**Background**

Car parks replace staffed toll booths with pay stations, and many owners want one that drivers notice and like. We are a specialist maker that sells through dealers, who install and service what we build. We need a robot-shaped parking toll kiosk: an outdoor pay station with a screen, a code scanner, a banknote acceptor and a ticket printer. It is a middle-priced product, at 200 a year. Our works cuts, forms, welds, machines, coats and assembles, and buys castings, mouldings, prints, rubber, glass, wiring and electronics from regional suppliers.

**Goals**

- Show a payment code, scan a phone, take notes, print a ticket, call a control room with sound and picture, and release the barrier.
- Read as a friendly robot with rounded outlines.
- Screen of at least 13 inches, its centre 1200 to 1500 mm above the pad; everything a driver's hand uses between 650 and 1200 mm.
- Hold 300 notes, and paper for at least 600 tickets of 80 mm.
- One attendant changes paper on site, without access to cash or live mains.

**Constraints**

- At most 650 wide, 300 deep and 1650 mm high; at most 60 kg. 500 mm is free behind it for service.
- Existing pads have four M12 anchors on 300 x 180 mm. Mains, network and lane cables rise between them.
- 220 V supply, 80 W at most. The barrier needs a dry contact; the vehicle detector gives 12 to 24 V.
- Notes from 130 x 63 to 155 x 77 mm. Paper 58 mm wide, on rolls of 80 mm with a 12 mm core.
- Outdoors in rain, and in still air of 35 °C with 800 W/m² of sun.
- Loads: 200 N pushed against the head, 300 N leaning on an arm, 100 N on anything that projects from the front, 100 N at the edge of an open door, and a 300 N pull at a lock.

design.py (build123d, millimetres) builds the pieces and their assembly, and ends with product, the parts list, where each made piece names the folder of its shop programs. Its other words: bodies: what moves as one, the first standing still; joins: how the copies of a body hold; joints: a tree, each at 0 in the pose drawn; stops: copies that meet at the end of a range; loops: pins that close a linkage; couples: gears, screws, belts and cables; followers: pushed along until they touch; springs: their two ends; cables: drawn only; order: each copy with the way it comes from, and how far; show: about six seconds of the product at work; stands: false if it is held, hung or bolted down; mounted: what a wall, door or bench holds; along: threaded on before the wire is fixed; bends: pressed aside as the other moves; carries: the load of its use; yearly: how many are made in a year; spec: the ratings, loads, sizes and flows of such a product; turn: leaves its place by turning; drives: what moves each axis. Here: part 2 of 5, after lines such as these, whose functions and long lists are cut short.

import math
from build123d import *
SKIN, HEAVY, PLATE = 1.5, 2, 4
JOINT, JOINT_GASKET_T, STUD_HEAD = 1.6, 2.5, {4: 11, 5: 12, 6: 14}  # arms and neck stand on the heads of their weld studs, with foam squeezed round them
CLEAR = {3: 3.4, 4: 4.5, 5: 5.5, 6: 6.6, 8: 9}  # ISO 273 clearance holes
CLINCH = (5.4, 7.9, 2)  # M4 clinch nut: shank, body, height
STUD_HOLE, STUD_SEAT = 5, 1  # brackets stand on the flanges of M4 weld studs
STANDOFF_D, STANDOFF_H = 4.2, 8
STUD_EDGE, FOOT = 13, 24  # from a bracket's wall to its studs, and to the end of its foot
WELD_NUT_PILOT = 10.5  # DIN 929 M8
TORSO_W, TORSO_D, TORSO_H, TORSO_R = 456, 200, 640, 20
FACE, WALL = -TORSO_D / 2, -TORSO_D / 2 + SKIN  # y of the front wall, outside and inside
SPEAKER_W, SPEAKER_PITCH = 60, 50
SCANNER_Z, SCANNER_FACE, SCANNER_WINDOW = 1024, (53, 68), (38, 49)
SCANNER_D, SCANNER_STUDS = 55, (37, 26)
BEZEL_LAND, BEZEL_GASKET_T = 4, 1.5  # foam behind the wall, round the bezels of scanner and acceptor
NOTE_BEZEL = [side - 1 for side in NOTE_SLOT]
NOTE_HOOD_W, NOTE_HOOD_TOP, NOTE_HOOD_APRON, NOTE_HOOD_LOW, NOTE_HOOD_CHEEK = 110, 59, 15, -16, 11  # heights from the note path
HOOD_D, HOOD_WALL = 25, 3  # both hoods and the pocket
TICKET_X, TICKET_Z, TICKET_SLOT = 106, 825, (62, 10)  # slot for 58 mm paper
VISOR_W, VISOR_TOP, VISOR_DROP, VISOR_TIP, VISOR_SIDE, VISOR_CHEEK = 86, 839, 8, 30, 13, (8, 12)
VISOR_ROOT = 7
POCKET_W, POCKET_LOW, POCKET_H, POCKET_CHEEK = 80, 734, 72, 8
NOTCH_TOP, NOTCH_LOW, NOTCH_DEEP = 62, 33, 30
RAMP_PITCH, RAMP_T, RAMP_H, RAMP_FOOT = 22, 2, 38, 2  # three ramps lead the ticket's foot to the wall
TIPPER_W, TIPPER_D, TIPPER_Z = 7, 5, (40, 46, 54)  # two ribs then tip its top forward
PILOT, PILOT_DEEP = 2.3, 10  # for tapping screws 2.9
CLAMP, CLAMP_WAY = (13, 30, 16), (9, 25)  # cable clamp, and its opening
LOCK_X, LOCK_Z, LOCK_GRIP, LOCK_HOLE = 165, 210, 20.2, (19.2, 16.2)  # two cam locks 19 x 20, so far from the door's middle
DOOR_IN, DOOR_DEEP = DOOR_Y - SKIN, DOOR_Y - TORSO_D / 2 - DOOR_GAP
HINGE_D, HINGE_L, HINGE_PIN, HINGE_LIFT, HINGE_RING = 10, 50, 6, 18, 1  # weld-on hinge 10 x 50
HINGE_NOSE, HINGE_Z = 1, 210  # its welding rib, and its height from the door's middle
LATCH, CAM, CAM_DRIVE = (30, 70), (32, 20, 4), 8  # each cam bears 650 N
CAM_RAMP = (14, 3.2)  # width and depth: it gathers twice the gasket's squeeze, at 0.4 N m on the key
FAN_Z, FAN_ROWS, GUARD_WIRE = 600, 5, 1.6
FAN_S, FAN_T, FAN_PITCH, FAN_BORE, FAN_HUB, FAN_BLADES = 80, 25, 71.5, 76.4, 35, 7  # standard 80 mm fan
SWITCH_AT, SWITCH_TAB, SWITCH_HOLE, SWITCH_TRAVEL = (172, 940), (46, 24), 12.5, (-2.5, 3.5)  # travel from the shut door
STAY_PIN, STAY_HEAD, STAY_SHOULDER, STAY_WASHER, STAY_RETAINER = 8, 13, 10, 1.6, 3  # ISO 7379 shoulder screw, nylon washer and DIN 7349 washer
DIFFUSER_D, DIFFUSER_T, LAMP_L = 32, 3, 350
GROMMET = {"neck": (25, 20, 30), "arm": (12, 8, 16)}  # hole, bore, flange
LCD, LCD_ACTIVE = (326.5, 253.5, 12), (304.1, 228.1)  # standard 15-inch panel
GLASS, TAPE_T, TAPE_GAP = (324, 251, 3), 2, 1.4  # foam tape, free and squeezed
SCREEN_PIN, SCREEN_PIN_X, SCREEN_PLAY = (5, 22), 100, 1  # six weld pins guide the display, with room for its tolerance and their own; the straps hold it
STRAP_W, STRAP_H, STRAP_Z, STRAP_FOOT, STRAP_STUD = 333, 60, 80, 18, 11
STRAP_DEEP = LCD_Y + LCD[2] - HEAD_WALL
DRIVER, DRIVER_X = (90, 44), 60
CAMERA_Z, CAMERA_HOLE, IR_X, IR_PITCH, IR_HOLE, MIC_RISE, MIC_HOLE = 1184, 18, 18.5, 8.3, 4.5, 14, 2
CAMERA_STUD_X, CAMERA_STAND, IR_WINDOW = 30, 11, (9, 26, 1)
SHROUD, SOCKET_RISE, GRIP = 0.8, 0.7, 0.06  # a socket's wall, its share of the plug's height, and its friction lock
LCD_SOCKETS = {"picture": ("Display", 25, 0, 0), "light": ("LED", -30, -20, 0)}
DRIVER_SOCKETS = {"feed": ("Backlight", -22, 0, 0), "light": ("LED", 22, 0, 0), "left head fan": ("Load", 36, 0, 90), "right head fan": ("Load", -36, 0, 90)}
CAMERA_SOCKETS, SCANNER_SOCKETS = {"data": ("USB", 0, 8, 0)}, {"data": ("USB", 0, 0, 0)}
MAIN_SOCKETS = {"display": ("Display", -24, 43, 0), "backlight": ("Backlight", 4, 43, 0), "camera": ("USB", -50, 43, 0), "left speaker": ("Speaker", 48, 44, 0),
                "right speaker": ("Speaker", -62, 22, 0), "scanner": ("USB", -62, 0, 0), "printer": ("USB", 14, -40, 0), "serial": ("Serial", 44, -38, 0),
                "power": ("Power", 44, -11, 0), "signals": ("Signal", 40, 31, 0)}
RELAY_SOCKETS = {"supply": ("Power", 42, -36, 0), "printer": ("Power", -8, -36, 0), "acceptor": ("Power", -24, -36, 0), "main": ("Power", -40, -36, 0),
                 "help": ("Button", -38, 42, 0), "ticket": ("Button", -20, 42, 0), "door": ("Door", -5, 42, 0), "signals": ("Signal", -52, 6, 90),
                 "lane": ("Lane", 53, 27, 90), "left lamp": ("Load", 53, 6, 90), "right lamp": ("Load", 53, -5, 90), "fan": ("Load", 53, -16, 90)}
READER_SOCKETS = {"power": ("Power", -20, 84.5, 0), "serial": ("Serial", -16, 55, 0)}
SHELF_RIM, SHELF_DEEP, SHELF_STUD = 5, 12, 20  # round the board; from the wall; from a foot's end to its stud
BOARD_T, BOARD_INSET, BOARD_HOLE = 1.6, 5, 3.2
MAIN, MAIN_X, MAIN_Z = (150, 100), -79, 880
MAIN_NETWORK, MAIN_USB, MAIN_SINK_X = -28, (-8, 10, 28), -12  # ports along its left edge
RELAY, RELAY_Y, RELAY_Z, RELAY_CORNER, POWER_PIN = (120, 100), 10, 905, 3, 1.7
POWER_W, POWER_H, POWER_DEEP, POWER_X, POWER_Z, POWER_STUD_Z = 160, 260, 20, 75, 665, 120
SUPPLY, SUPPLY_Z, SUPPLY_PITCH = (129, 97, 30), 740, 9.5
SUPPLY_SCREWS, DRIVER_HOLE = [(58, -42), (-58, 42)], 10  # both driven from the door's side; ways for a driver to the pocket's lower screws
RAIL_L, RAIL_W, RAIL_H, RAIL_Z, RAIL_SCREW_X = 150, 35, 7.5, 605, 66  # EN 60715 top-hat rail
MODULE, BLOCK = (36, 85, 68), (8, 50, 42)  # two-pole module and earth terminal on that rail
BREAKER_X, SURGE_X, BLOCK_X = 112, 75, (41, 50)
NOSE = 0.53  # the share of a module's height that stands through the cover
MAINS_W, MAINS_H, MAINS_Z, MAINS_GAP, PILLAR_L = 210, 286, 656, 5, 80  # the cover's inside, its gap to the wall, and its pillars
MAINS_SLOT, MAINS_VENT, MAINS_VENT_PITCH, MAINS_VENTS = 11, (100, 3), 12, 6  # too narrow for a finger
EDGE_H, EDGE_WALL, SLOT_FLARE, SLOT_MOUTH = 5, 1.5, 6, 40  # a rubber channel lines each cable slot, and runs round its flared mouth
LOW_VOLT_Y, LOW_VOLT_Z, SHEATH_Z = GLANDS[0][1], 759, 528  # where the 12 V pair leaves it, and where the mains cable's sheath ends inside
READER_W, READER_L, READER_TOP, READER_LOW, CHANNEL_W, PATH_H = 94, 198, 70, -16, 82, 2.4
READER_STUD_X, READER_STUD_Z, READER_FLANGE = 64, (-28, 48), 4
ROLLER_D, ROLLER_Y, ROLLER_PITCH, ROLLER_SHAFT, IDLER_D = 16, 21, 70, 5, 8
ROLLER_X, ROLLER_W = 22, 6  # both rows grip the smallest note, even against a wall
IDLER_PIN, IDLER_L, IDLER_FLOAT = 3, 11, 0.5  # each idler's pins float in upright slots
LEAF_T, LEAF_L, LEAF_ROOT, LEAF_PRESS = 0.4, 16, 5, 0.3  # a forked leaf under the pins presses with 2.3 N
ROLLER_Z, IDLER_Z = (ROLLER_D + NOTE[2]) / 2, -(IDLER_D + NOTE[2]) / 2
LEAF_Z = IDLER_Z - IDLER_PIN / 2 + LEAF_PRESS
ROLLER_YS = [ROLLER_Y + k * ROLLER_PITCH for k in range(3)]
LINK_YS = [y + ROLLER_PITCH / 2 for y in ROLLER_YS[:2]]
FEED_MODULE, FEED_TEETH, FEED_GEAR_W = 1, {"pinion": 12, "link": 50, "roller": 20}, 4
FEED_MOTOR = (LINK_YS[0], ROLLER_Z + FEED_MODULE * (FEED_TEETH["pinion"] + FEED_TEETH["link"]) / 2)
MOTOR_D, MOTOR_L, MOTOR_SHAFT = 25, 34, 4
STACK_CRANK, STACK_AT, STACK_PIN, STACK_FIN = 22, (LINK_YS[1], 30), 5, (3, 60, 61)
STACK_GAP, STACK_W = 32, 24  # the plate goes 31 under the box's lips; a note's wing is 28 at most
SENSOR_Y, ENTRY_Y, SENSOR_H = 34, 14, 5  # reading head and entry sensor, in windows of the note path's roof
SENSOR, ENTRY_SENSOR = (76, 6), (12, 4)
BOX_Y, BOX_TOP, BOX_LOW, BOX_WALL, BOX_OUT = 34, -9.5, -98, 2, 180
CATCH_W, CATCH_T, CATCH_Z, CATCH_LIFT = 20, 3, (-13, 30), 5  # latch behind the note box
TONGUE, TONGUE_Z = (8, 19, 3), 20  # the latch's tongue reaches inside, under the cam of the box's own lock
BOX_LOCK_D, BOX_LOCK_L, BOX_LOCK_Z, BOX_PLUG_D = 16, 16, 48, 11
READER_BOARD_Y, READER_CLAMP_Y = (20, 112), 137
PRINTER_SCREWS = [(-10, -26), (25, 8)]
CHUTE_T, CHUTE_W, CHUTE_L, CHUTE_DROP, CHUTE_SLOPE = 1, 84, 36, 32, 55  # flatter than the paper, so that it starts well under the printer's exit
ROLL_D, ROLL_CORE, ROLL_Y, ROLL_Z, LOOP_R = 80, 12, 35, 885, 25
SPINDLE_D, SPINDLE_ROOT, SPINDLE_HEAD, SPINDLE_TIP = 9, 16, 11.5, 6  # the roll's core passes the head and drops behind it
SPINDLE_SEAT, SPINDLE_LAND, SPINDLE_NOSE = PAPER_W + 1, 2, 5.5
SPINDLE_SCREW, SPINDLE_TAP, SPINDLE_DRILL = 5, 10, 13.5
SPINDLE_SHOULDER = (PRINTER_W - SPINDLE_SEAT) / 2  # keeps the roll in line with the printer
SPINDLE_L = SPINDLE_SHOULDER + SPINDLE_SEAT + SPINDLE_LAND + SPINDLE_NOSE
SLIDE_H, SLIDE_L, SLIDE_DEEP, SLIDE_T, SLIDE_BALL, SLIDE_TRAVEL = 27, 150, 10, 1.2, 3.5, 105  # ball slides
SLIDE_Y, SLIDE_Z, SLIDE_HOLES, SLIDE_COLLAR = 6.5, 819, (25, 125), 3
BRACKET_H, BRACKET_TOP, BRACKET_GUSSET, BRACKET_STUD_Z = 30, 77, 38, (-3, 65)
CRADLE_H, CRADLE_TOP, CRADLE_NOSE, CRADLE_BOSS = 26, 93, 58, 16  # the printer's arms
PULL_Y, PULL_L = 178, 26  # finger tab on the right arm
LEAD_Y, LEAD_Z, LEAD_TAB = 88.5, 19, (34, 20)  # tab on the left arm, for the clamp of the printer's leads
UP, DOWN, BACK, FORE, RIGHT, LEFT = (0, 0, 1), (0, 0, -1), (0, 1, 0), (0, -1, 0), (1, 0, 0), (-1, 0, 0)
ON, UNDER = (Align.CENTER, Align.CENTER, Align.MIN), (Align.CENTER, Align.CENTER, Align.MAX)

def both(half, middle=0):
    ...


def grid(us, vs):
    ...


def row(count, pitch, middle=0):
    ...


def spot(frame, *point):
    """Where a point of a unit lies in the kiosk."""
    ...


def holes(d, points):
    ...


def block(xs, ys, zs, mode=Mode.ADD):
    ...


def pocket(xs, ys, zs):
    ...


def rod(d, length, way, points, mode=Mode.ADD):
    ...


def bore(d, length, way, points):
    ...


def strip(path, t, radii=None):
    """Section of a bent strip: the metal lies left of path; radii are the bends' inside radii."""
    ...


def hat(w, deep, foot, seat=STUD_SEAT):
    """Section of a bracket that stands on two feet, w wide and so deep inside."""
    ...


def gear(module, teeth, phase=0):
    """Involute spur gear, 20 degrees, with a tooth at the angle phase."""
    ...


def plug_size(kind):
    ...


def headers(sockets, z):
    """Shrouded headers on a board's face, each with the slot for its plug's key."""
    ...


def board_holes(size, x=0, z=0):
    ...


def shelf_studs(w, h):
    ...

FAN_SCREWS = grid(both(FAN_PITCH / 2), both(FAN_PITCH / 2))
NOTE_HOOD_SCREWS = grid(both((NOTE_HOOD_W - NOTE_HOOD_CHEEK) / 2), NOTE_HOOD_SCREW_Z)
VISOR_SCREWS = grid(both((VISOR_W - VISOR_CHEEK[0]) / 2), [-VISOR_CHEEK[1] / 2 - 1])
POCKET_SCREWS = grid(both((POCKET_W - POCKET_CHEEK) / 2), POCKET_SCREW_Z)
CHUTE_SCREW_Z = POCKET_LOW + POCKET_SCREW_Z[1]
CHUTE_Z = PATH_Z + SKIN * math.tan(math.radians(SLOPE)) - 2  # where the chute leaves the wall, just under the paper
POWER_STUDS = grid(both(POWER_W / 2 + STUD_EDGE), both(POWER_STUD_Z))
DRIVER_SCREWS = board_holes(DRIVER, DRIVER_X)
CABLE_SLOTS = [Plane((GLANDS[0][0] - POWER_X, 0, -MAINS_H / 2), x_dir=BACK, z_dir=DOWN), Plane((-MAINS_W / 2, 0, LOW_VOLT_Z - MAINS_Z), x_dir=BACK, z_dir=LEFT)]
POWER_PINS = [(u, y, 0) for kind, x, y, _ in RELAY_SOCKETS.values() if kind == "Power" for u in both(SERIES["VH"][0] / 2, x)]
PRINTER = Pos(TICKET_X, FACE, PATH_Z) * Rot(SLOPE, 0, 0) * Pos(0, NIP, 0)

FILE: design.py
def make_screen_strap():
    """Presses display and glass against the head's front; the lower one carries the backlight driver."""
    with BuildPart() as part:
        with BuildSketch():
            add(hat(STRAP_W, STRAP_DEEP, STRAP_FOOT))
        extrude(amount=STRAP_H / 2, both=True)
        bore(STUD_HOLE, SKIN, BACK, [(x, STUD_SEAT, 0) for x in both(STRAP_W / 2 + STRAP_STUD)])
        bore(STANDOFF_D, SKIN, BACK, [(x, STRAP_DEEP, z) for x, z in DRIVER_SCREWS])
    return part.part


# ---------------------------------------------------------------- hoods and pocket on the front
def make_note_hood():
    """Keeps rain off the note slot."""
    inner = NOTE_HOOD_W / 2 - NOTE_HOOD_CHEEK
    with BuildPart() as part:
        block(both(NOTE_HOOD_W / 2), (-HOOD_D, 0), (NOTE_HOOD_LOW, NOTE_HOOD_TOP))
        front = part.edges().filter_by(Axis.X).group_by(Axis.Y)[0].sort_by(Axis.Z)
        fillet(front[0], 8)
        fillet(part.edges().filter_by(Axis.X).group_by(Axis.Y)[0].sort_by(Axis.Z)[-1], 4)
        fillet([e for face in part.faces().filter_by(Axis.X) for e in face.edges() if e.center().Y < -0.1], 2)
        pocket(both(inner), (HOOD_WALL - HOOD_D, 0), (NOTE_HOOD_LOW, NOTE_HOOD_TOP - HOOD_WALL))
        with BuildSketch(Plane.XZ):
            with Locations((0, NOTE_HOOD_APRON)):
                RectangleRounded(2 * inner, 40, 3, align=(Align.CENTER, Align.MAX))
        extrude(amount=HOOD_D, mode=Mode.SUBTRACT)
        bore(PILOT, PILOT_DEEP, FORE, [(x, 0, z) for x, z in NOTE_HOOD_SCREWS])
    return part.part


def make_receipt_hood():
    """A visor that falls to a blunt tip, over the ticket slot."""
    x = VISOR_W / 2
    with BuildPart() as part:
        with BuildSketch(Plane.YZ):
            with BuildLine():
                TangentArc((0, 0), (-HOOD_D, -VISOR_DROP), tangent=(-1, -0.15))
                Line((-HOOD_D, -VISOR_DROP), (-HOOD_D, -VISOR_DROP - HOOD_WALL))
                TangentArc((0, -VISOR_ROOT), (-HOOD_D, -VISOR_DROP - HOOD_WALL), tangent=LEFT)
                Line((0, 0), (0, -VISOR_ROOT))
            make_face()
        extrude(amount=x, both=True)
        with BuildSketch(Plane.YZ.offset(x - VISOR_CHEEK[0]), Plane.YZ.offset(-x)):
            Polygon((0, -1), (-VISOR_SIDE, -4.5), (-VISOR_SIDE, -VISOR_CHEEK[1]), (0, -VISOR_CHEEK[1]), align=None)
        extrude(amount=VISOR_CHEEK[0])
        with BuildSketch() as plan:
            Polygon((x, 0), (-x, 0), (-x, -VISOR_SIDE), (-VISOR_TIP / 2, 0.1 - HOOD_D), (VISOR_TIP / 2, 0.1 - HOOD_D), (x, -VISOR_SIDE), align=None)
            fillet(plan.vertices().group_by(Axis.Y)[0], 30)
        extrude(amount=-2 * VISOR_CHEEK[1], mode=Mode.INTERSECT)
        bore(PILOT, PILOT_DEEP, FORE, [(x, 0, z) for x, z in VISOR_SCREWS])
    return part.part


def make_receipt_pocket():
    """Catches the cut ticket and leans it forward, clear of the wall; the notch lets two fingers take it."""
    x, low = POCKET_W / 2, POCKET_H - NOTCH_DEEP
    with BuildPart() as part:
        with BuildSketch(Plane.XZ) as outline:
            Polygon((-x, 0), (x, 0), (x, POCKET_H), (NOTCH_TOP / 2, POCKET_H), (NOTCH_LOW / 2, low), (-NOTCH_LOW / 2, low), (-NOTCH_TOP / 2, POCKET_H), (-x, POCKET_H), align=None)
            fillet(outline.vertices().group_by(Axis.Y)[1], 6)
            fillet(outline.vertices().group_by(Axis.Y)[-1], 4)
            fillet(outline.vertices().group_by(Axis.Y)[0], 2)
        extrude(amount=HOOD_D)
        pocket(both(x - POCKET_CHEEK), (HOOD_WALL - HOOD_D, 0), (HOOD_WALL, POCKET_H))
        with BuildSketch(*[Plane.YZ.offset(u) for u in row(3, RAMP_PITCH)]):
            Polygon((HOOD_WALL - HOOD_D, HOOD_WALL), (-RAMP_FOOT, HOOD_WALL), (HOOD_WALL - HOOD_D, RAMP_H), align=None)
        extrude(amount=RAMP_T / 2, both=True)
        with BuildSketch(Plane.YZ.offset(POCKET_CHEEK - x), Plane.YZ.offset(x - POCKET_CHEEK - TIPPER_W)):
            Polygon((0, TIPPER_Z[0]), (0, TIPPER_Z[2]), (-TIPPER_D, TIPPER_Z[1]), align=None)
        extrude(amount=TIPPER_W, dir=RIGHT)
        bore(4, HOOD_WALL, UP, [(u, -HOOD_D / 2, 0) for u in both(RAMP_PITCH / 2)])  # drains
        bore(PILOT, PILOT_DEEP, FORE, [(u, 0, z) for u, z in POCKET_SCREWS])
    return part.part


# ---------------------------------------------------------------- brackets inside the torso
def make_paper_chute():
    end = Vector(CHUTE_L, 0).rotate(Axis.Z, CHUTE_SLOPE)
    with BuildPart() as part:
        with BuildSketch(Plane.YZ):
            add(strip([end, (0, 0), (0, -CHUTE_DROP)], CHUTE_T))
        extrude(amount=CHUTE_W / 2, both=True)
        bore(CLEAR[3], CHUTE_T, BACK, [(x, 0, CHUTE_SCREW_Z - CHUTE_Z) for x, _ in POCKET_SCREWS[::2]])
    return part.part


def make_right_slide_bracket():
    """Stands on the front wall and carries one slide."""
    low, end = -BRACKET_H / 2, SLIDE_Y + SLIDE_L
    with BuildPart() as part:
        with BuildSketch(Plane.XY.offset(low)):
            add(strip([(0, end), (0, STUD_SEAT), (FOOT, STUD_SEAT)], SKIN))
        extrude(amount=BRACKET_TOP - low)
        with BuildSketch(Plane.YZ) as outline:
            Polygon((0, low), (end, low), (end, -low), (BRACKET_GUSSET, -low), (STUD_EDGE, BRACKET_TOP), (0, BRACKET_TOP), align=None)
            fillet(outline.vertices().filter_by(lambda v: v.X > STUD_EDGE + 1), 6)
        extrude(amount=FOOT, mode=Mode.INTERSECT)
        bore(CLEAR[3], SKIN, RIGHT, [(0, SLIDE_Y + y, 0) for y in SLIDE_HOLES])
        bore(STUD_HOLE, SKIN, BACK, [(STUD_EDGE, STUD_SEAT, z) for z in BRACKET_STUD_Z])
    return part.part


def make_left_slide_bracket():
    with BuildPart() as part:
        add(make_right_slide_bracket())
        mirror(about=Plane.YZ, mode=Mode.REPLACE)
    return part.part


def cradle(*rear):
    """Outline of a printer arm, with the holes for slide and printer; rear are its corners from the slide's end to its top."""
    with BuildSketch() as outline:
        Polygon((SLIDE_Y, -CRADLE_H / 2), *rear, (CRADLE_NOSE, CRADLE_TOP), (SLIDE_Y, CRADLE_TOP), align=None)
        fillet(outline.vertices().filter_by(lambda v: v.X < PULL_Y - CRADLE_BOSS), 5)
        holes(CLEAR[3], [(SLIDE_Y + y, 0) for y in SLIDE_HOLES])
        holes(CLEAR[3], [(y - WALL, z - SLIDE_Z) for _, y, z in (spot(PRINTER, 0, *p) for p in PRINTER_SCREWS)])
    return outline.sketch


def make_right_printer_arm():
    """Carries one side of the printer and the roll's spindle; its tab draws the drawer out."""
    y, z, end = ROLL_Y - WALL, ROLL_Z - SLIDE_Z, PULL_Y - CRADLE_BOSS / 2
    with BuildPart() as part:
        with BuildSketch(Plane.YZ):
            add(cradle((end, -CRADLE_H / 2), (end, CRADLE_H / 2), (y + CRADLE_BOSS, z + CRADLE_BOSS)))
            holes(CLEAR[SPINDLE_SCREW], [(y, z)])
        extrude(amount=SKIN)
        with BuildSketch():
            add(strip([(-PULL_L, PULL_Y), (0, PULL_Y), (0, end)], SKIN))
        extrude(amount=CRADLE_H / 2, both=True)
    return part.part


def make_left_printer_arm():
    """Carries the printer's other side, and lies low where the roll passes; its tab carries the clamp of the printer's leads."""
    end = SLIDE_Y + SLIDE_L
    with BuildPart() as part:
        with BuildSketch(Plane.YZ):
            add(cradle((end, -CRADLE_H / 2), (end, CRADLE_H / 2), (CRADLE_NOSE, CRADLE_H / 2)))
        extrude(amount=-SKIN)
        with BuildSketch(Plane.XZ.offset(-LEAD_Y)):
            add(strip([(0, CRADLE_H / 2), (0, LEAD_Z), (-LEAD_TAB[1], LEAD_Z)], SKIN))
        extrude(amount=LEAD_TAB[0] / 2, both=True)
    return part.part


def make_roll_spindle():
    """Screwed to the right arm, so that nothing comes loose at a roll change: the 12 mm core slides on over its nose."""
    neck = SPINDLE_SHOULDER + SPINDLE_SEAT
    with BuildPart() as part:
        with BuildSketch(Plane.XZ):
            Polygon((0, 0), (SPINDLE_ROOT / 2, 0), (SPINDLE_ROOT / 2, SPINDLE_SHOULDER), (SPINDLE_D / 2, SPINDLE_SHOULDER), (SPINDLE_D / 2, neck), (SPINDLE_HEAD / 2, neck),
                    (SPINDLE_HEAD / 2, neck + SPINDLE_LAND), (SPINDLE_TIP / 2, SPINDLE_L), (0, SPINDLE_L), align=None)
        revolve(axis=Axis.Z)
        bore(SPINDLE_SCREW, SPINDLE_TAP, UP, [(0, 0, 0)])
        bore(SPINDLE_SCREW - 0.8, SPINDLE_DRILL, UP, [(0, 0, 0)])
    return part.part


def shelf(w, h):
    """A low hat section for a board of that size."""
    with BuildPart() as part:
        with BuildSketch():
            add(hat(w + 2 * SHELF_RIM, SHELF_DEEP, FOOT))
        extrude(amount=h / 2 + SHELF_RIM, both=True)
        bore(STUD_HOLE, SKIN, BACK, [(x, STUD_SEAT, z) for x, z in shelf_studs(w, h)])
        bore(STANDOFF_D, SKIN, BACK, [(x, SHELF_DEEP, z) for x, z in board_holes((w, h))])
    return part.part


def make_board_shelf():
    return shelf(*MAIN)


def make_relay_shelf():
    return shelf(*RELAY[::-1])


def make_power_plate():
    with BuildPart() as part:
        with BuildSketch():
            add(hat(POWER_W, POWER_DEEP, FOOT))
        extrude(amount=POWER_H / 2, both=True)
        bore(STUD_HOLE, SKIN, BACK, [(x, STUD_SEAT, z) for x, z in POWER_STUDS])
        bore(CLINCH[0], SKIN, BACK, [(x, POWER_DEEP, SUPPLY_Z - POWER_Z + z) for x, z in SUPPLY_SCREWS])
        bore(DRIVER_HOLE, SKIN, BACK, [(TICKET_X - POWER_X + x, POWER_DEEP, POCKET_LOW - POWER_Z + z) for x, z in POCKET_SCREWS[::2]])
        bore(CLINCH[0], SKIN, BACK, [(x, POWER_DEEP, RAIL_Z - POWER_Z) for x in both(RAIL_SCREW_X)])
    return part.part


def cable_slot(grow):
    """The clear way of a cable into the mains cover, from the front wall along x, grown so far into the cover."""
    reach, half, mouth = LOW_VOLT_Y - WALL, MAINS_SLOT / 2 + grow, MAINS_GAP - EDGE_WALL + grow
    with BuildSketch() as slot:
        Rectangle(mouth, SLOT_MOUTH, align=(Align.MIN, Align.CENTER))
        Rectangle(reach, 2 * half, align=(Align.MIN, Align.CENTER))
        fillet(slot.vertices().group_by(Axis.X)[1].sort_by(Axis.Y)[1:3], SLOT_FLARE - grow)
        with Locations((reach, 0)):
            Circle(half)
    return slot.sketch


def make_mains_cover():
    """Shuts in all that carries 220 V, under a closed roof; only the fronts of breaker and surge protector stand through it."""
    face = STUD_SEAT + SKIN + PILLAR_L
    with BuildPart() as part:
        with BuildSketch():
            add(strip([(-MAINS_W / 2, MAINS_GAP), (-MAINS_W / 2, face), (MAINS_W / 2, face), (MAINS_W / 2, MAINS_GAP)], SKIN))
        extrude(amount=MAINS_H / 2 - SKIN, both=True)
        with BuildSketch(Plane.YZ):
            add(strip([(MAINS_GAP, MAINS_H / 2), (face, MAINS_H / 2), (face, -MAINS_H / 2), (MAINS_GAP, -MAINS_H / 2)], SKIN))
        extrude(amount=MAINS_W / 2 - SKIN, both=True)
        with BuildSketch(Plane.XZ.offset(-face)):
            with Locations(((BREAKER_X + SURGE_X) / 2 - POWER_X, RAIL_Z - MAINS_Z)):
                RectangleRounded(BREAKER_X - SURGE_X + MODULE[0] + 2, NOSE * MODULE[1] + 2, 1)
            with Locations(*grid([0], row(MAINS_VENTS, MAINS_VENT_PITCH, SUPPLY_Z - MAINS_Z))):
                SlotOverall(*MAINS_VENT)
            with Locations(*[(x, POWER_Z - MAINS_Z + z) for x, z in POWER_STUDS]):
                Circle(CLEAR[4] / 2)
        extrude(amount=-SKIN, mode=Mode.SUBTRACT)
        with BuildSketch(*CABLE_SLOTS):  # it slides on over the mains cable and the 12 V pair
            add(cable_slot(EDGE_WALL))
        extrude(amount=SKIN, mode=Mode.SUBTRACT)
    return part.part


def bare_board(size, screws):
    with BuildPart() as part:
        with BuildSketch():
            RectangleRounded(*size, RELAY_CORNER)
            holes(BOARD_HOLE, screws)
        extrude(amount=BOARD_T)
    return part.part


def make_relay_board():
    with BuildPart() as part:
        add(bare_board(RELAY, board_holes(RELAY)))
        bore(POWER_PIN, BOARD_T, UP, POWER_PINS)
    return part.part


# ---------------------------------------------------------------- bought: fasteners
def hexagon(flats, low, high):
    with BuildSketch(Plane.XY.offset(low)) as six:
        RegularPolygon(flats / 2, 6, major_radius=False)
    extrude(six.sketch, amount=high - low, dir=UP)


def shank(d, length):
    with Locations((0, 0, 0.12 * d - length)):
        Cylinder(d / 2, length - 0.12 * d, align=ON)
        Cone(0.38 * d, d / 2, 0.12 * d, align=UNDER)


def make_flange_bolt():
    with BuildPart() as part:  # DIN 6921 M8 x 20
        Cylinder(9, 1.1, align=ON)
        hexagon(13, 0, 8.1)
        shank(8, 20)
    return part.part


def make_pan_screw(d, length, head, high):
    with BuildPart() as part:
        Cylinder(head / 2, high, align=ON)
        fillet(part.edges().sort_by(Axis.Z)[-1], 0.5 * high)
        with Locations((0, 0, high)), PolarLocations(0, 2, angular_range=180):
            Box(0.5 * head, 0.2 * d, high, mode=Mode.SUBTRACT)
        shank(d, length)
    return part.part


def make_security_screw():
    with BuildPart() as part:  # button head M4 x 8, with a pin in its six-lobed recess
        Cylinder(3.8, 2.2, align=ON)
        fillet(part.edges().sort_by(Axis.Z)[-1], 1.85)
        with BuildSketch(Plane.XY.offset(0.8)):
            Circle(1.9)
            with PolarLocations(2, 6):
                Circle(0.6, mode=Mode.SUBTRACT)
            Circle(0.7, mode=Mode.SUBTRACT)
        extrude(amount=2, mode=Mode.SUBTRACT)
        shank(4, 8)
    return part.part


def make_nut(d, flats, high, flange=0):
    with BuildPart() as part:
        hexagon(flats, 0, high)
        if flange:
            Cylinder(flange / 2, 0.8, align=ON)
        Hole(d / 2)
    return part.part


def make_lock_nut():
    with BuildPart() as part:  # ISO 7040 M6
        hexagon(10, 0, 5.2)
        Cylinder(4.6, 7, align=ON)
        Hole(3)
    return part.part


def make_washer(way, d, high):
    with BuildPart() as part:
        Cylinder(d / 2, high, align=ON)
        Hole(way / 2)
    return part.part


def make_stay_pin():
    with BuildPart() as part:  # ISO 7379 8 x 10, M6, from the end of its shoulder
        rod(STAY_HEAD, 5.5, UP, [(0, 0, STAY_SHOULDER)])
        with BuildSketch(Plane.XY.offset(STAY_SHOULDER + 2.2)):
            RegularPolygon(2, 6, major_radius=False)
        extrude(amount=4, mode=Mode.SUBTRACT)
        Cylinder(STAY_PIN / 2, STAY_SHOULDER, align=ON)
        Cylinder(2.3, 2.6, align=UNDER)  # undercut
        with Locations((0, 0, -2.6)):
            shank(6, 8.4)
    return part.part


def make_weld_nut():
    with BuildPart() as part:  # DIN 929 M8
        hexagon(14, 0, 6.5)
        Cylinder(WELD_NUT_PILOT / 2 - 0.1, 0.9, align=UNDER)
        Hole(4)
    return part.part


def make_clinch_nut():
    neck, body, high = CLINCH
    with BuildPart() as part:
        Cylinder(body / 2, high, align=ON)
        Cylinder(neck / 2, 0.9, align=UNDER)
        Hole(2)
    return part.part


def make_standoff():
    with BuildPart() as part:
        Cylinder(STANDOFF_D / 2, STANDOFF_H, align=ON)
        Hole(1.5)
    return part.part


def make_weld_stud(d, length, seat):
    with BuildPart() as part:  # its wide head spreads the load on thin sheet
        Cylinder(d / 2, length, align=ON)
        chamfer(part.edges().group_by(Axis.Z)[-1], d / 10)
        Cylinder(STUD_HEAD[d] / 2, seat, align=ON)
    return part.part


def make_screen_pin():
    with BuildPart() as part:
        Cylinder(SCREEN_PIN[0] / 2, SCREEN_PIN[1], align=ON)
        chamfer(part.edges().group_by(Axis.Z)[-1], 1.5)
        Cylinder(3.25, 0.8, align=ON)
    return part.part


def make_pillar():
    with BuildPart() as part:
        hexagon(7, 0, PILLAR_L)
        bore(4, 10, UP, [(0, 0, 0), (0, 0, PILLAR_L - 10)])
    return part.part


def make_earth_washer():
    with BuildPart() as part:  # bites into the flange of an earth stud
        rod(8, 1, UP, [(0, 0, STUD_SEAT)])
        Hole(2.15)
    return part.part


def make_ring_terminal():
    with BuildPart() as part:
        with BuildSketch():
            Circle(4.25)
            Rectangle(8, 3.4, align=(Align.MIN, Align.CENTER))
            Circle(2.15, mode=Mode.SUBTRACT)
        extrude(amount=0.8)
        rod(4.6, 11, RIGHT, [(7.5, 0, 0.8)])
        bore(3.2, 6, LEFT, [(18.5, 0, 0.8)])
    return part.part


def make_grommet(kind, panel):
    hole, way, flange = GROMMET[kind]
    with BuildPart() as part:
        Cylinder(flange / 2, 2, align=ON)
        fillet(part.edges().sort_by(Axis.Z)[-1], 1)
        Cylinder(hole / 2, panel, align=UNDER)
        with Locations((0, 0, -panel)):
            Cone(hole / 2 - 0.5, hole / 2 + 0.7, 3, align=UNDER)  # lead-in and lip
        Hole(way / 2)
    return part.part


def make_edge_guard():
    """A length of U channel, as it lies round a slot of the mains cover."""
    with BuildPart() as part:
        with BuildSketch(Plane.XY.offset(-EDGE_WALL)):
            add(cable_slot(EDGE_H))
            add(cable_slot(0), mode=Mode.SUBTRACT)
        extrude(amount=SKIN + 2 * EDGE_WALL)
        with BuildSketch():  # groove for the sheet
            add(cable_slot(EDGE_H))
            add(cable_slot(EDGE_WALL), mode=Mode.SUBTRACT)
        extrude(amount=SKIN, mode=Mode.SUBTRACT)
    return part.part


def make_gland(d, flats, cables):
    """With a long thread, closed on its cables: diameter, x and y of each."""
    with BuildPart() as part:
        Cylinder(flats / 2 - 0.5, 27, align=ON)
        fillet(part.edges().sort_by(Axis.Z)[-1], 6)
        hexagon(flats, 1, 6.5)
        hexagon(flats, 7.5, 17)
        Cylinder(d / 2, 13, align=UNDER)
        for across, x, y in cables:
            bore(across + 0.1, 40, UP, [(x, y, -13)])
    return part.part


def make_plug(kind):
    w, deep, high = plug_size(kind)
    with BuildPart() as part:
        Box(w, deep + GRIP, high, align=ON)
        chamfer(part.edges().group_by(Axis.Z)[0], 0.5)
        block(both(0.5, w / 4), (0, deep / 2 + SHROUD), (1, high))  # key
    return part.part


def make_cable_clamp():
    high, w, long = CLAMP
    with BuildPart() as part:
        block((0, high), both(w / 2), both(long / 2))
        pocket(both(CLAMP_WAY[0] / 2, high / 2), both(CLAMP_WAY[1] / 2), both(long / 2))
    return part.part


def slide_rail(high, back, lip, way):
    """A channel with its back at x = back, and two tapped collars."""
    with BuildPart() as rail:
        block((back, lip), (0, SLIDE_L), both(high / 2))
        pocket((back + way[0] * SLIDE_T, lip), (0, SLIDE_L), both(high / 2 - SLIDE_T))
        rod(5, SLIDE_COLLAR, way, [(back, y, 0) for y in SLIDE_HOLES])
        bore(3, SLIDE_COLLAR, way, [(back, y, 0) for y in SLIDE_HOLES])
    return rail.part


def make_cabinet_rail():
    with BuildPart() as part:
        add(slide_rail(SLIDE_H, SLIDE_DEEP, 0.8, LEFT))
        with Locations(*[(SLIDE_DEEP / 2 - 1, SLIDE_L / 2, z) for z in both((SLIDE_H - SLIDE_BALL) / 2 - SLIDE_T)]):
            Box(SLIDE_BALL, SLIDE_L, SLIDE_BALL)
    return part.part


def make_drawer_rail():
    return slide_rail(SLIDE_H - 2 * (SLIDE_T + SLIDE_BALL) - 0.1, 0, SLIDE_DEEP - 3, RIGHT)


# ---------------------------------------------------------------- bought: door fittings
def hinge_barrel(way, nose):
    """Half a barrel, with the rib by which it is welded at the angle nose."""
    with BuildPart() as half:
        rod(HINGE_D, (HINGE_L - HINGE_RING) / 2, (0, 0, way), [(0, 0, way * HINGE_RING / 2)])
        fillet(half.edges().filter_by(GeomType.CIRCLE).sort_by(Axis.Z)[-(way > 0)], 0.36 * HINGE_D)
        with BuildSketch(Plane.XY.offset(way * HINGE_RING / 2).rotated((0, 0, nose))):
            Polygon((2, -4.5), (HINGE_D / 2 + HINGE_NOSE, -1.5), (HINGE_D / 2 + HINGE_NOSE, 1.5), (2, 4.5), align=None)
        extrude(amount=way * 0.4 * HINGE_L)
    return half.part


def make_hinge_lower():
    with BuildPart() as part:
        add(hinge_barrel(-1, -90))
        rod(HINGE_PIN, HINGE_LIFT, UP, [(0, 0, -HINGE_RING / 2)])
        chamfer(part.edges().filter_by(GeomType.CIRCLE).sort_by(Axis.Z)[-1], 0.9)
    return part.part


def make_hinge_upper():
    with BuildPart() as part:
        add(hinge_barrel(1, 0))
        bore(HINGE_PIN + 0.2, HINGE_LIFT + 1, UP, [(0, 0, 0)])
    return part.part


def make_hinge_ring():
    with BuildPart() as part:
        Cylinder(HINGE_D / 2, HINGE_RING - 0.04)
        Hole(HINGE_PIN / 2 + 0.1)
    return part.part


def make_lock_barrel():
    with BuildPart() as part:
        Cylinder(9.5, LOCK_GRIP - 0.2, align=UNDER)
        Box(19, 16, 2 * LOCK_GRIP, mode=Mode.INTERSECT)
        Cylinder(11.5, 2.5, align=ON)
        chamfer(part.edges().group_by(Axis.Z)[-1], 1)
        Hole(6.55)
        bore(15.1, 2.1, DOWN, [(0, 0, 2.5)])
    return part.part


def make_lock_plug():
    with BuildPart() as part:
        rod(13, LOCK_GRIP + 2.5, DOWN, [(0, 0, 2.5)])
        rod(15, 2, DOWN, [(0, 0, 2.5)])
        pocket(both(1.15), both(3.9), (-13.5, 3))  # keyway
        block(both(CAM_DRIVE / 2), both(CAM_DRIVE / 2), (0.2 - LOCK_GRIP - CAM[2], -LOCK_GRIP))
        bore(5, 7.5, UP, [(0, 0, -LOCK_GRIP - CAM[2])])
    return part.part


def make_lock_cam():
    with BuildPart() as part:
        with BuildSketch(Plane.XY.offset(-LOCK_GRIP)) as cam:
            Circle(CAM[1] / 2)
            Rectangle(*CAM[:2], align=(Align.MAX, Align.CENTER))
            fillet(cam.vertices().group_by(Axis.X)[0], 3)
            Rectangle(CAM_DRIVE + 0.1, CAM_DRIVE + 0.1, mode=Mode.SUBTRACT)
        extrude(amount=-CAM[2])
        with BuildSketch(Plane.YZ.offset(-0.6 * CAM[1])):  # the ramp on its leading edge draws the door onto its gasket
            Polygon((CAM[1] / 2 - CAM_RAMP[0], -LOCK_GRIP), (CAM[1] / 2, -LOCK_GRIP - CAM_RAMP[1]), (CAM[1] / 2, -LOCK_GRIP), align=None)
        extrude(amount=CAM[0], dir=LEFT, mode=Mode.SUBTRACT)
    return part.part


def make_door_switch():
    with BuildPart() as part:
        block(both(8), both(8), (-24, 0))
        Cylinder(6, 9, align=ON)
        bore(6.1, 21 - SWITCH_TRAVEL[0], DOWN, [(0, 0, 9)])
        for x in both(4):
            block(both(0.25, x), both(2.4), (-31, -24))  # tabs
    return part.part


def make_door_plunger():
    with BuildPart() as part:
        rod(6, DOOR_IN - TORSO_D / 2 + 2 * SKIN + 11.9, UP, [(0, 0, -11.9)])
        fillet(part.edges().sort_by(Axis.Z)[-1], 2)
    return part.part


def make_fan_frame():
    with BuildPart() as part:
        with BuildSketch(Plane.XY, Plane.XY.offset(FAN_T - 4)):
            RectangleRounded(FAN_S, FAN_S, 3.5)
        extrude(amount=4)
        rod(7.5, FAN_T, UP, [(x, y, 0) for x, y in FAN_SCREWS])  # ribbed corners, which the screws clamp
        bore(4.3, FAN_T, UP, [(x, y, 0) for x, y in FAN_SCREWS])
        Cylinder(FAN_S / 2 - 0.2, FAN_T, align=ON)
        Hole(FAN_BORE / 2)
        Cylinder(FAN_HUB / 2, 3, align=ON)  # motor
        with PolarLocations(0, 2, angular_range=180):
            Box(FAN_BORE + 1, 4, 3, align=ON)
    return part.part


def make_fan_guard():
    with BuildPart() as part:  # wire rings on two crossed wires with eyes
        with BuildSketch():
            for angle in (45, 135):
                Rectangle(math.hypot(FAN_PITCH, FAN_PITCH), GUARD_WIRE, rotation=angle)
            with Locations(*FAN_SCREWS):
                Circle(4)
            holes(4.8, FAN_SCREWS)
        extrude(amount=GUARD_WIRE)
        with Locations((0, 0, 1.3 * GUARD_WIRE)):
            for r in row(5, 7.5, 22):
                Torus(r, GUARD_WIRE / 2)
    return part.part


def make_fan_rotor():
    low, high = 3.4, FAN_T - 0.5
    with BuildPart() as part:
        with PolarLocations((FAN_HUB + FAN_BORE) / 4 - 3, FAN_BLADES), Locations((0, 0, (low + high) / 2)):
            Box((FAN_BORE - FAN_HUB) / 2 + 2, 24, 1, rotation=(48, 0, 0))
        rod(FAN_HUB, high - low, UP, [(0, 0, low)])
    return part.part


# ---------------------------------------------------------------- bought: fittings on the front
def make_button_body():
    with BuildPart() as part:
        Cylinder(11, 2, align=ON)
        chamfer(part.edges().sort_by(Axis.Z)[-1], 0.8)
        Cylinder(9.5, 16, align=UNDER)
        Cylinder(8.5, 30, align=UNDER)
        with Locations((0, 0, -33.5)), Locations(*grid(both(4.75), [0]), *grid([0], both(4.75))):
            Box(0.5, 2.8, 7)  # tabs: contact and lamp
        bore(17.4, 1.5, DOWN, [(0, 0, 2)])
        bore(9.2, 6.1, DOWN, [(0, 0, 2)])
    return part.part


def make_button_ring():
    with BuildPart() as part:
        rod(17.4, 1.5, DOWN, [(0, 0, 2)])
        Hole(4.6)
    return part.part


def make_button_cap():
    with BuildPart() as part:
        rod(9, 3.8, UP, [(0, 0, -1.5)])
        fillet(part.edges().sort_by(Axis.Z)[-1], 0.3)
    return part.part

def make_speaker():
    with BuildPart() as part:
        with BuildSketch(Plane.XY.offset(-STUD_SEAT)):
            RectangleRounded(SPEAKER_W, SPEAKER_W, 5)
            holes(CLEAR[4], grid(both(SPEAKER_PITCH / 2), both(SPEAKER_PITCH / 2)))
        extrude(amount=STUD_SEAT - 3)
        Cylinder(25.5, STUD_SEAT, align=UNDER)  # seal
        with Locations((0, 0, -3)):
            Cone(16, 24.5, 14, align=UNDER)
        rod(40, 13, DOWN, [(0, 0, -17)])  # magnet
        Cone(13, 24, 15, align=UNDER, mode=Mode.SUBTRACT)
        for x in both(3):
            block(both(1.2, x), (-27, -18), (-18.5, -18))  # tabs
    return part.part


def make_speaker_cone():
    with BuildPart() as part:
        with BuildSketch(Plane.XZ):
            Polygon((0, -7), (7, -9), (22.5, -1.5), (22.9, -1.5), (22.53, -2), (7, -9.6), (0, -7.6), align=None)
        revolve(axis=Axis.Z)
    return part.part


def scanner_funnel(grow):
    w, h = SCANNER_WINDOW
    with BuildPart() as funnel:
        for z, size in ((-1.5, (w + grow, h + grow, 3)), (-42, (7 + grow, 7 + grow, 1))):
            with BuildSketch(Plane.XY.offset(z)):
                RectangleRounded(*size)
        loft()
    return funnel.part


def make_scanner():
    with BuildPart() as part:
        with BuildSketch(Plane.XY.offset(-STUD_SEAT)):
            RectangleRounded(*SCANNER_FACE, 1)
        extrude(amount=STUD_SEAT + SKIN + 0.5)
        block(*[both(side / 2 + BEZEL_LAND) for side in SCANNER_FACE], (-SCANNER_D, -STUD_SEAT))
        with BuildSketch(Plane.XY.offset(-STUD_SEAT)):
            RectangleRounded(2 * SCANNER_STUDS[0] + 10, 2 * SCANNER_STUDS[1] + 10, 4)
            holes(CLEAR[4], grid(*map(both, SCANNER_STUDS)))
        extrude(amount=STUD_SEAT - 3)
        with BuildSketch(Plane.XY.offset(-1.5)):
            RectangleRounded(*SCANNER_WINDOW, 3)
        extrude(amount=4, mode=Mode.SUBTRACT)
        add(scanner_funnel(1.6), mode=Mode.SUBTRACT)
        with Locations(Pos(0, 0, -SCANNER_D) * Rot(0, 180, 0)):
            headers(SCANNER_SOCKETS, 0)
    return part.part


def make_scanner_funnel():
    with BuildPart() as part:
        add(scanner_funnel(1.6))
        add(scanner_funnel(0), mode=Mode.SUBTRACT)
    return part.part


def make_scanner_window():
    with BuildPart() as part:
        with BuildSketch():
            RectangleRounded(*SCANNER_WINDOW, 3)
        extrude(amount=SKIN + 0.5)
    return part.part


def make_lamp_strip():
    with BuildPart() as part:
        block(both(5), (-1, 0), both(LAMP_L / 2))
        with Locations(*[(0, -1.7, z) for z in row(21, LAMP_L / 21)]):
            Box(5, 1.4, 5)
    return part.part


# ---------------------------------------------------------------- bought: in the head
def make_cover_glass():
    with BuildPart() as part:
        with BuildSketch():
            RectangleRounded(*GLASS[:2], 2)
        extrude(amount=GLASS[2])
    return part.part


def make_display():
    with BuildPart() as part:
        Box(*LCD, align=ON)
        Box(LCD_ACTIVE[0] + 3, LCD_ACTIVE[1] + 3, 2, align=ON, mode=Mode.SUBTRACT)  # bezel
        headers(LCD_SOCKETS, LCD[2])
    return part.part


def make_display_panel():
    with BuildPart() as part:
        Box(*LCD_ACTIVE, 2, align=ON)
    return part.part


def make_backlight_driver():
    with BuildPart() as part:
        add(bare_board(DRIVER, board_holes(DRIVER)))
        headers(DRIVER_SOCKETS, BOARD_T)
        rod(10, 6, UP, [(0, 9, BOARD_T), (0, -9, BOARD_T)])  # choke and capacitor
    return part.part


def make_camera_window():
    with BuildPart() as part:
        Cylinder(CAMERA_HOLE / 2 + 1.7, 1, align=ON)
    return part.part


def make_infrared_window():
    with BuildPart() as part:
        Box(*IR_WINDOW, align=ON)
    return part.part


def make_camera_board():
    with BuildPart() as part:
        with BuildSketch():
            with Locations((0, 3)):
                RectangleRounded(2 * CAMERA_STUD_X + 10, 32, 3)
            holes(CLEAR[4], grid(both(CAMERA_STUD_X), [0]))
        extrude(amount=BOARD_T)
        headers(CAMERA_SOCKETS, BOARD_T)
    return part.part


def make_camera_lens():
    with BuildPart() as part:
        Box(16, 16, 4, align=UNDER)
        Cylinder(7, CAMERA_STAND - 2, align=UNDER)
        bore(6, 0.8, UP, [(0, 0, 2 - CAMERA_STAND)])
    return part.part


def make_infrared_lamp():
    with BuildPart() as part:
        Cylinder(2.5, CAMERA_STAND - IR_WINDOW[2] - 0.5, align=UNDER)
        fillet(part.edges().sort_by(Axis.Z)[0], 2)
    return part.part


def make_microphone():
    with BuildPart() as part:  # capsule in a rubber boot that reaches the wall
        Cylinder(3.1, CAMERA_STAND, align=UNDER)
        bore(MIC_HOLE, 5, UP, [(0, 0, -CAMERA_STAND)])
    return part.part


# ---------------------------------------------------------------- bought: computer and power
def make_main_board():
    with BuildPart() as part:
        add(bare_board(MAIN, board_holes(MAIN)))
    return part.part


def make_main_sockets():
    with BuildPart() as part:
        headers(MAIN_SOCKETS, BOARD_T)
    return part.part


def make_relay_sockets():
    with BuildPart() as part:
        headers(RELAY_SOCKETS, BOARD_T)
        rod(POWER_PIN - 0.1, BOARD_T, UP, POWER_PINS)
    return part.part


def make_board_part(size):
    """A relay, a fuse in its holder, or the detector's optocoupler."""
    with BuildPart() as part:
        Box(*size, align=ON)
    return part.part


def make_main_ports():
    edge = MAIN[0] / 2 + 2
    with BuildPart() as part:
        block((edge - 21, edge), both(8, MAIN_NETWORK), (BOARD_T, BOARD_T + 14))
        pocket((edge - 14, edge), both(5.85, MAIN_NETWORK), both(4, BOARD_T + 7))  # RJ45
        for y in MAIN_USB:
            block((edge - 17, edge), both(7.3, y), (BOARD_T, BOARD_T + 16))
            for z in both(4, BOARD_T + 8):
                pocket((edge - 9, edge), both(6, y), both(2.25, z))  # USB-A
    return part.part


def make_main_heat_sink():
    with BuildPart() as part:
        block(both(20, MAIN_SINK_X), both(20), (BOARD_T, BOARD_T + 14))
        for x in row(7, 5.5, MAIN_SINK_X):
            pocket(both(2, x), both(20), (BOARD_T + 4, BOARD_T + 14))
    return part.part


def make_network_plug():
    with BuildPart() as part:
        block(both(5.85), (-8, 14), both(4 + GRIP / 2))
        block(both(6.8), (-22, -4), both(5))
    return part.part


def make_power_supply():
    (l, w, h), step = SUPPLY, 17
    with BuildPart() as part:
        block((-l / 2, l / 2 - step), both(w / 2), (0, h))
        block(both(l / 2), both(w / 2), (0, SKIN))
        block((l / 2 - step, l / 2 - 1), both(3.5 * SUPPLY_PITCH + 1), (0, h - 5))
        for y in row(7, SUPPLY_PITCH):  # L, N, earth, two minus, two plus
            pocket((l / 2 - step + 2, l / 2), both(4, y), (h - 13, h))
            rod(6.6, 2.5, UP, [(l / 2 - step / 2, y, h - 13)])
        with Locations((-step / 2, 0, h)), GridLocations(11, 11, 9, 8):
            Cylinder(3, 2, mode=Mode.SUBTRACT)
        for x, z in SUPPLY_SCREWS:  # the case leaves two corners of its base bare
            pocket(both(6.5, x), both(6.5, -z), (SKIN, h))
            bore(CLEAR[4], SKIN, UP, [(x, -z, 0)])
    return part.part


def make_supply_cover():
    (l, w, h), step = SUPPLY, 17
    with BuildPart() as part:
        block((l / 2 - step, l / 2), both(3.5 * SUPPLY_PITCH + 1), (h - 5, h - 3.8))
    return part.part


def make_din_rail():
    with BuildPart() as part:
        with BuildSketch(Plane.YZ):
            add(strip([(-RAIL_W / 2, RAIL_H - 1), (-13.5, RAIL_H - 1), (-13.5, 0), (13.5, 0), (13.5, RAIL_H - 1), (RAIL_W / 2, RAIL_H - 1)], 1, [0.5] * 4))
        extrude(amount=RAIL_L / 2, both=True)
        bore(CLEAR[4], 1, UP, [(x, 0, 0) for x in both(RAIL_SCREW_X)])
    return part.part


def rail_device(size, poles):
    """A case that clips over the rail's lips, with a wire entry for each pole at both ends."""
    w, h, deep = size
    with BuildPart() as case:
        block(both(w / 2), both(h / 2), (RAIL_H - 4, 0.72 * deep))
        block(both(w / 2), both(NOSE * h / 2), (RAIL_H, deep))
        pocket(both(w / 2), both(RAIL_W / 2 - 0.6), (0, RAIL_H))
        pocket(both(w / 2), both(RAIL_W / 2), (RAIL_H - 1, RAIL_H))
        for x in row(poles, w / poles):
            for side in (-1, 1):
                pocket(both(min(4, w / 4), x), (side * h / 2, side * (h / 2 - 4)), both(6, 22))
                bore(5, 4, DOWN, [(x, side * 0.39 * h, 0.72 * deep)])
    return case.part


def make_breaker():
    with BuildPart() as part:
        add(rail_device(MODULE, 2))
        block(both(14), (2, 8), (MODULE[2], MODULE[2] + 9))  # handle
        rod(7, 2, UP, [(9, -12, MODULE[2])])  # test button
    return part.part


def make_surge_protector():
    with BuildPart() as part:
        add(rail_device(MODULE, 2))
        pocket(both(0.4), both(MODULE[1] / 2), (MODULE[2] - 15, MODULE[2]))  # between its two cartridges
    return part.part


def make_earth_terminal():
    return rail_device(BLOCK, 1)


# ---------------------------------------------------------------- bought: note acceptor
def make_acceptor_frame():
    x, c, (fin_t, fin_l, _), crank_y = READER_W / 2, CHANNEL_W / 2, STACK_FIN, STACK_AT[0]
    with BuildPart() as part:
        block(both(x), (STUD_SEAT, READER_L), (READER_LOW, READER_TOP))
        pocket(both(c), (12, READER_L - 3), (4, READER_TOP - 3))
        pocket(both(STACK_GAP / 2), (BOX_Y + 4, READER_L - 3), (READER_LOW, 4))
        pocket(both(c + 1), (BOX_Y, READER_L), (READER_LOW, BOX_TOP + 0.2))
        pocket(both(c + 3.7), (BOX_Y, READER_L), (BOX_TOP - 3.2, BOX_TOP + 0.2))  # grooves for the box
        with BuildSketch(Plane.XZ.offset(-STUD_SEAT)):
            with Locations((0, sum(READER_STUD_Z) / 2)):
                RectangleRounded(2 * READER_STUD_X + 13, READER_STUD_Z[1] - READER_STUD_Z[0] + 16, 3)
            holes(STUD_HOLE, grid(both(READER_STUD_X), READER_STUD_Z))
        extrude(amount=STUD_SEAT - READER_FLANGE)
        bore(7, READER_FLANGE, BACK, [(u, 0, z) for u, z in NOTE_HOOD_SCREWS])
        with BuildSketch(Plane.XZ.offset(-STUD_SEAT)):
            RectangleRounded(*NOTE_BEZEL, 1)
        extrude(amount=STUD_SEAT + SKIN)
        for y, high in ((-SKIN, 25), (11, PATH_H)):  # mouth
            with BuildSketch(Plane.XZ.offset(-y)):
                Rectangle(CHANNEL_W - 2, high)
        loft(mode=Mode.SUBTRACT)
        pocket(both(c - 1), (0, READER_L - 3), both(PATH_H / 2))  # note path
        bore(5, 6, DOWN, [(0, 3, -6)])
        for y in both(fin_l / 2, crank_y):  # guides of the stacker
            block(both(4), both(2, y), (6, READER_TOP - 1))
        pocket(both(fin_t / 2 + 0.15), both(fin_l / 2 + 0.15, crank_y), (4, READER_TOP - 3))
        for u, y in grid(both(ROLLER_X), ROLLER_YS):
            pocket(both(ROLLER_W / 2 + 0.3, u), both(7.5, y), (0, 5))
            pocket(both(ROLLER_W / 2 + 0.3, u), both(IDLER_D / 2 + 0.5, y), (BOX_TOP, 0))
            pocket(both(ROLLER_X - STACK_GAP / 2, u), both(IDLER_PIN / 2 + 0.05, y), (BOX_TOP, IDLER_Z + IDLER_PIN / 2 + IDLER_FLOAT))  # slots of the idler's pins
            pocket(both(ROLLER_X - STACK_GAP / 2, u), (y - IDLER_D / 2, y + LEAF_L), (BOX_TOP, LEAF_Z + IDLER_FLOAT))  # room for its leaf
            pocket(both(ROLLER_X - STACK_GAP / 2, u), (y + LEAF_L, y + LEAF_L + LEAF_ROOT), (LEAF_Z - LEAF_T, LEAF_Z))
        for (w, long), y in ((SENSOR, SENSOR_Y), (ENTRY_SENSOR, ENTRY_Y)):
            pocket(both(w / 2), both(long / 2, y), (0, 4))
        bore(ROLLER_SHAFT + 0.1, READER_W, RIGHT, [(-x, y, ROLLER_Z) for y in ROLLER_YS])
        bore(MOTOR_SHAFT + 1, x - c, RIGHT, [(c, *FEED_MOTOR)])
        rod(ROLLER_SHAFT, FEED_GEAR_W + 1, RIGHT, [(x, y, ROLLER_Z) for y in LINK_YS])
        bore(9, 3, DOWN, [(24, sum(LINK_YS) / 2, READER_TOP)])  # motor leads
        block(both(CATCH_W / 2 + 3), (READER_L, READER_L + CATCH_T + 2), (0, 20))  # guide of the latch
        pocket(both(CATCH_W / 2 + 0.1), (READER_L, READER_L + CATCH_T + 0.2), (0, 20))
        pocket(both(TONGUE[0] / 2 + 0.2), (READER_L - 3, READER_L), (TONGUE_Z - 0.2, TONGUE_Z + TONGUE[2] + CATCH_LIFT))
        bore(BOX_LOCK_D, 3, FORE, [(0, READER_L, BOX_LOCK_Z)])
    return part.part


def make_acceptor_cover():
    """Over the gear train."""
    x = READER_W / 2
    with BuildPart() as part:
        block((x, x + FEED_GEAR_W + 3), (READER_FLANGE + 2, ROLLER_YS[2] + 16), (READER_LOW - 5, 49))
        pocket((x, x + FEED_GEAR_W + 1), (READER_FLANGE + 4, ROLLER_YS[2] + 14), (READER_LOW - 3, 47))
    return part.part


def make_acceptor_board():
    with BuildPart() as part:
        block(both(40), READER_BOARD_Y, (READER_TOP, READER_TOP + BOARD_T))
        bore(9, BOARD_T, UP, [(24, sum(LINK_YS) / 2, READER_TOP)])
        headers(READER_SOCKETS, READER_TOP + BOARD_T)
        with Locations((12, 40, READER_TOP + BOARD_T), (12, 68, READER_TOP + BOARD_T)):
            Box(16, 16, 2, align=ON)
    return part.part


def make_sensor(size):
    """Lamps and photodiodes behind a face that lies flush with the roof of the note path."""
    with BuildPart() as part:
        Box(*size, SENSOR_H, align=ON)
    return part.part


def make_acceptor_lamp():
    with BuildPart() as part:
        rod(5, 7, UP, [(0, 3, -12)])
        fillet(part.edges().sort_by(Axis.Z)[-1], 2)
    return part.part


def make_roller_shaft():
    with BuildPart() as part:
        rod(ROLLER_SHAFT, READER_W + FEED_GEAR_W + 0.5, RIGHT, [(-READER_W / 2, 0, 0)])
        rod(8, 2, RIGHT, [(x - 1, 0, 0) for x in both(CHANNEL_W / 2 - 1.2)])
    return part.part


def make_roller_tyre():
    with BuildPart() as part:
        rod(ROLLER_D, ROLLER_W, RIGHT, [(-ROLLER_W / 2, 0, 0)])
        bore(ROLLER_SHAFT, ROLLER_W, RIGHT, [(-ROLLER_W / 2, 0, 0)])
    return part.part


def make_idler():
    with BuildPart() as part:
        rod(IDLER_D, ROLLER_W, RIGHT, [(-ROLLER_W / 2, 0, 0)])
        rod(IDLER_PIN, IDLER_L, RIGHT, [(-IDLER_L / 2, 0, 0)])
    return part.part


def make_idler_spring():
    """Its prongs lift the idler's pins; it is drawn free, reaching into them by its preload."""
    with BuildPart() as part:
        block(both(IDLER_L / 2), (-IDLER_PIN, LEAF_L + LEAF_ROOT), (-LEAF_T, 0))
        pocket(both(ROLLER_W / 2 + 0.4), (-IDLER_PIN, IDLER_D / 2 + 0.5), (-LEAF_T, 0))
    return part.part


def make_feed_gear(kind, hole, phase=0):
    with BuildPart() as part:
        with BuildSketch(Plane.YZ.offset(READER_W / 2 + 0.3)):
            add(gear(FEED_MODULE, FEED_TEETH[kind], phase))
            Circle(hole / 2, mode=Mode.SUBTRACT)
        extrude(amount=FEED_GEAR_W)
    return part.part


def make_gear_motor():
    """Its shaft is at +x."""
    with BuildPart() as part:
        rod(MOTOR_D, MOTOR_L, RIGHT, [(-MOTOR_L / 2, 0, 0)])
        chamfer(part.edges().filter_by(GeomType.CIRCLE), 0.8)
        bore(MOTOR_SHAFT + 0.1, 12, LEFT, [(MOTOR_L / 2, 0, 0)])
    return part.part


def make_feed_pinion():
    with BuildPart() as part:
        add(make_feed_gear("pinion", MOTOR_SHAFT, 180 / FEED_TEETH["pinion"]))
        rod(MOTOR_SHAFT, (READER_W - CHANNEL_W) / 2 + FEED_GEAR_W + 12.2, RIGHT, [(CHANNEL_W / 2 - 11.9, 0, 0)])
    return part.part


def make_stacker_crank():
    x = STACK_FIN[0] / 2 + 0.5
    with BuildPart() as part:
        with BuildSketch(Plane.YZ.offset(x)):
            SlotCenterPoint((0, STACK_CRANK / 2), (0, STACK_CRANK), 8)
        extrude(amount=4.8)
        rod(STACK_PIN, 2 * x, LEFT, [(x, 0, STACK_CRANK)])
        rod(MOTOR_SHAFT, 16.9, RIGHT, [(x, 0, 0)])
    return part.part
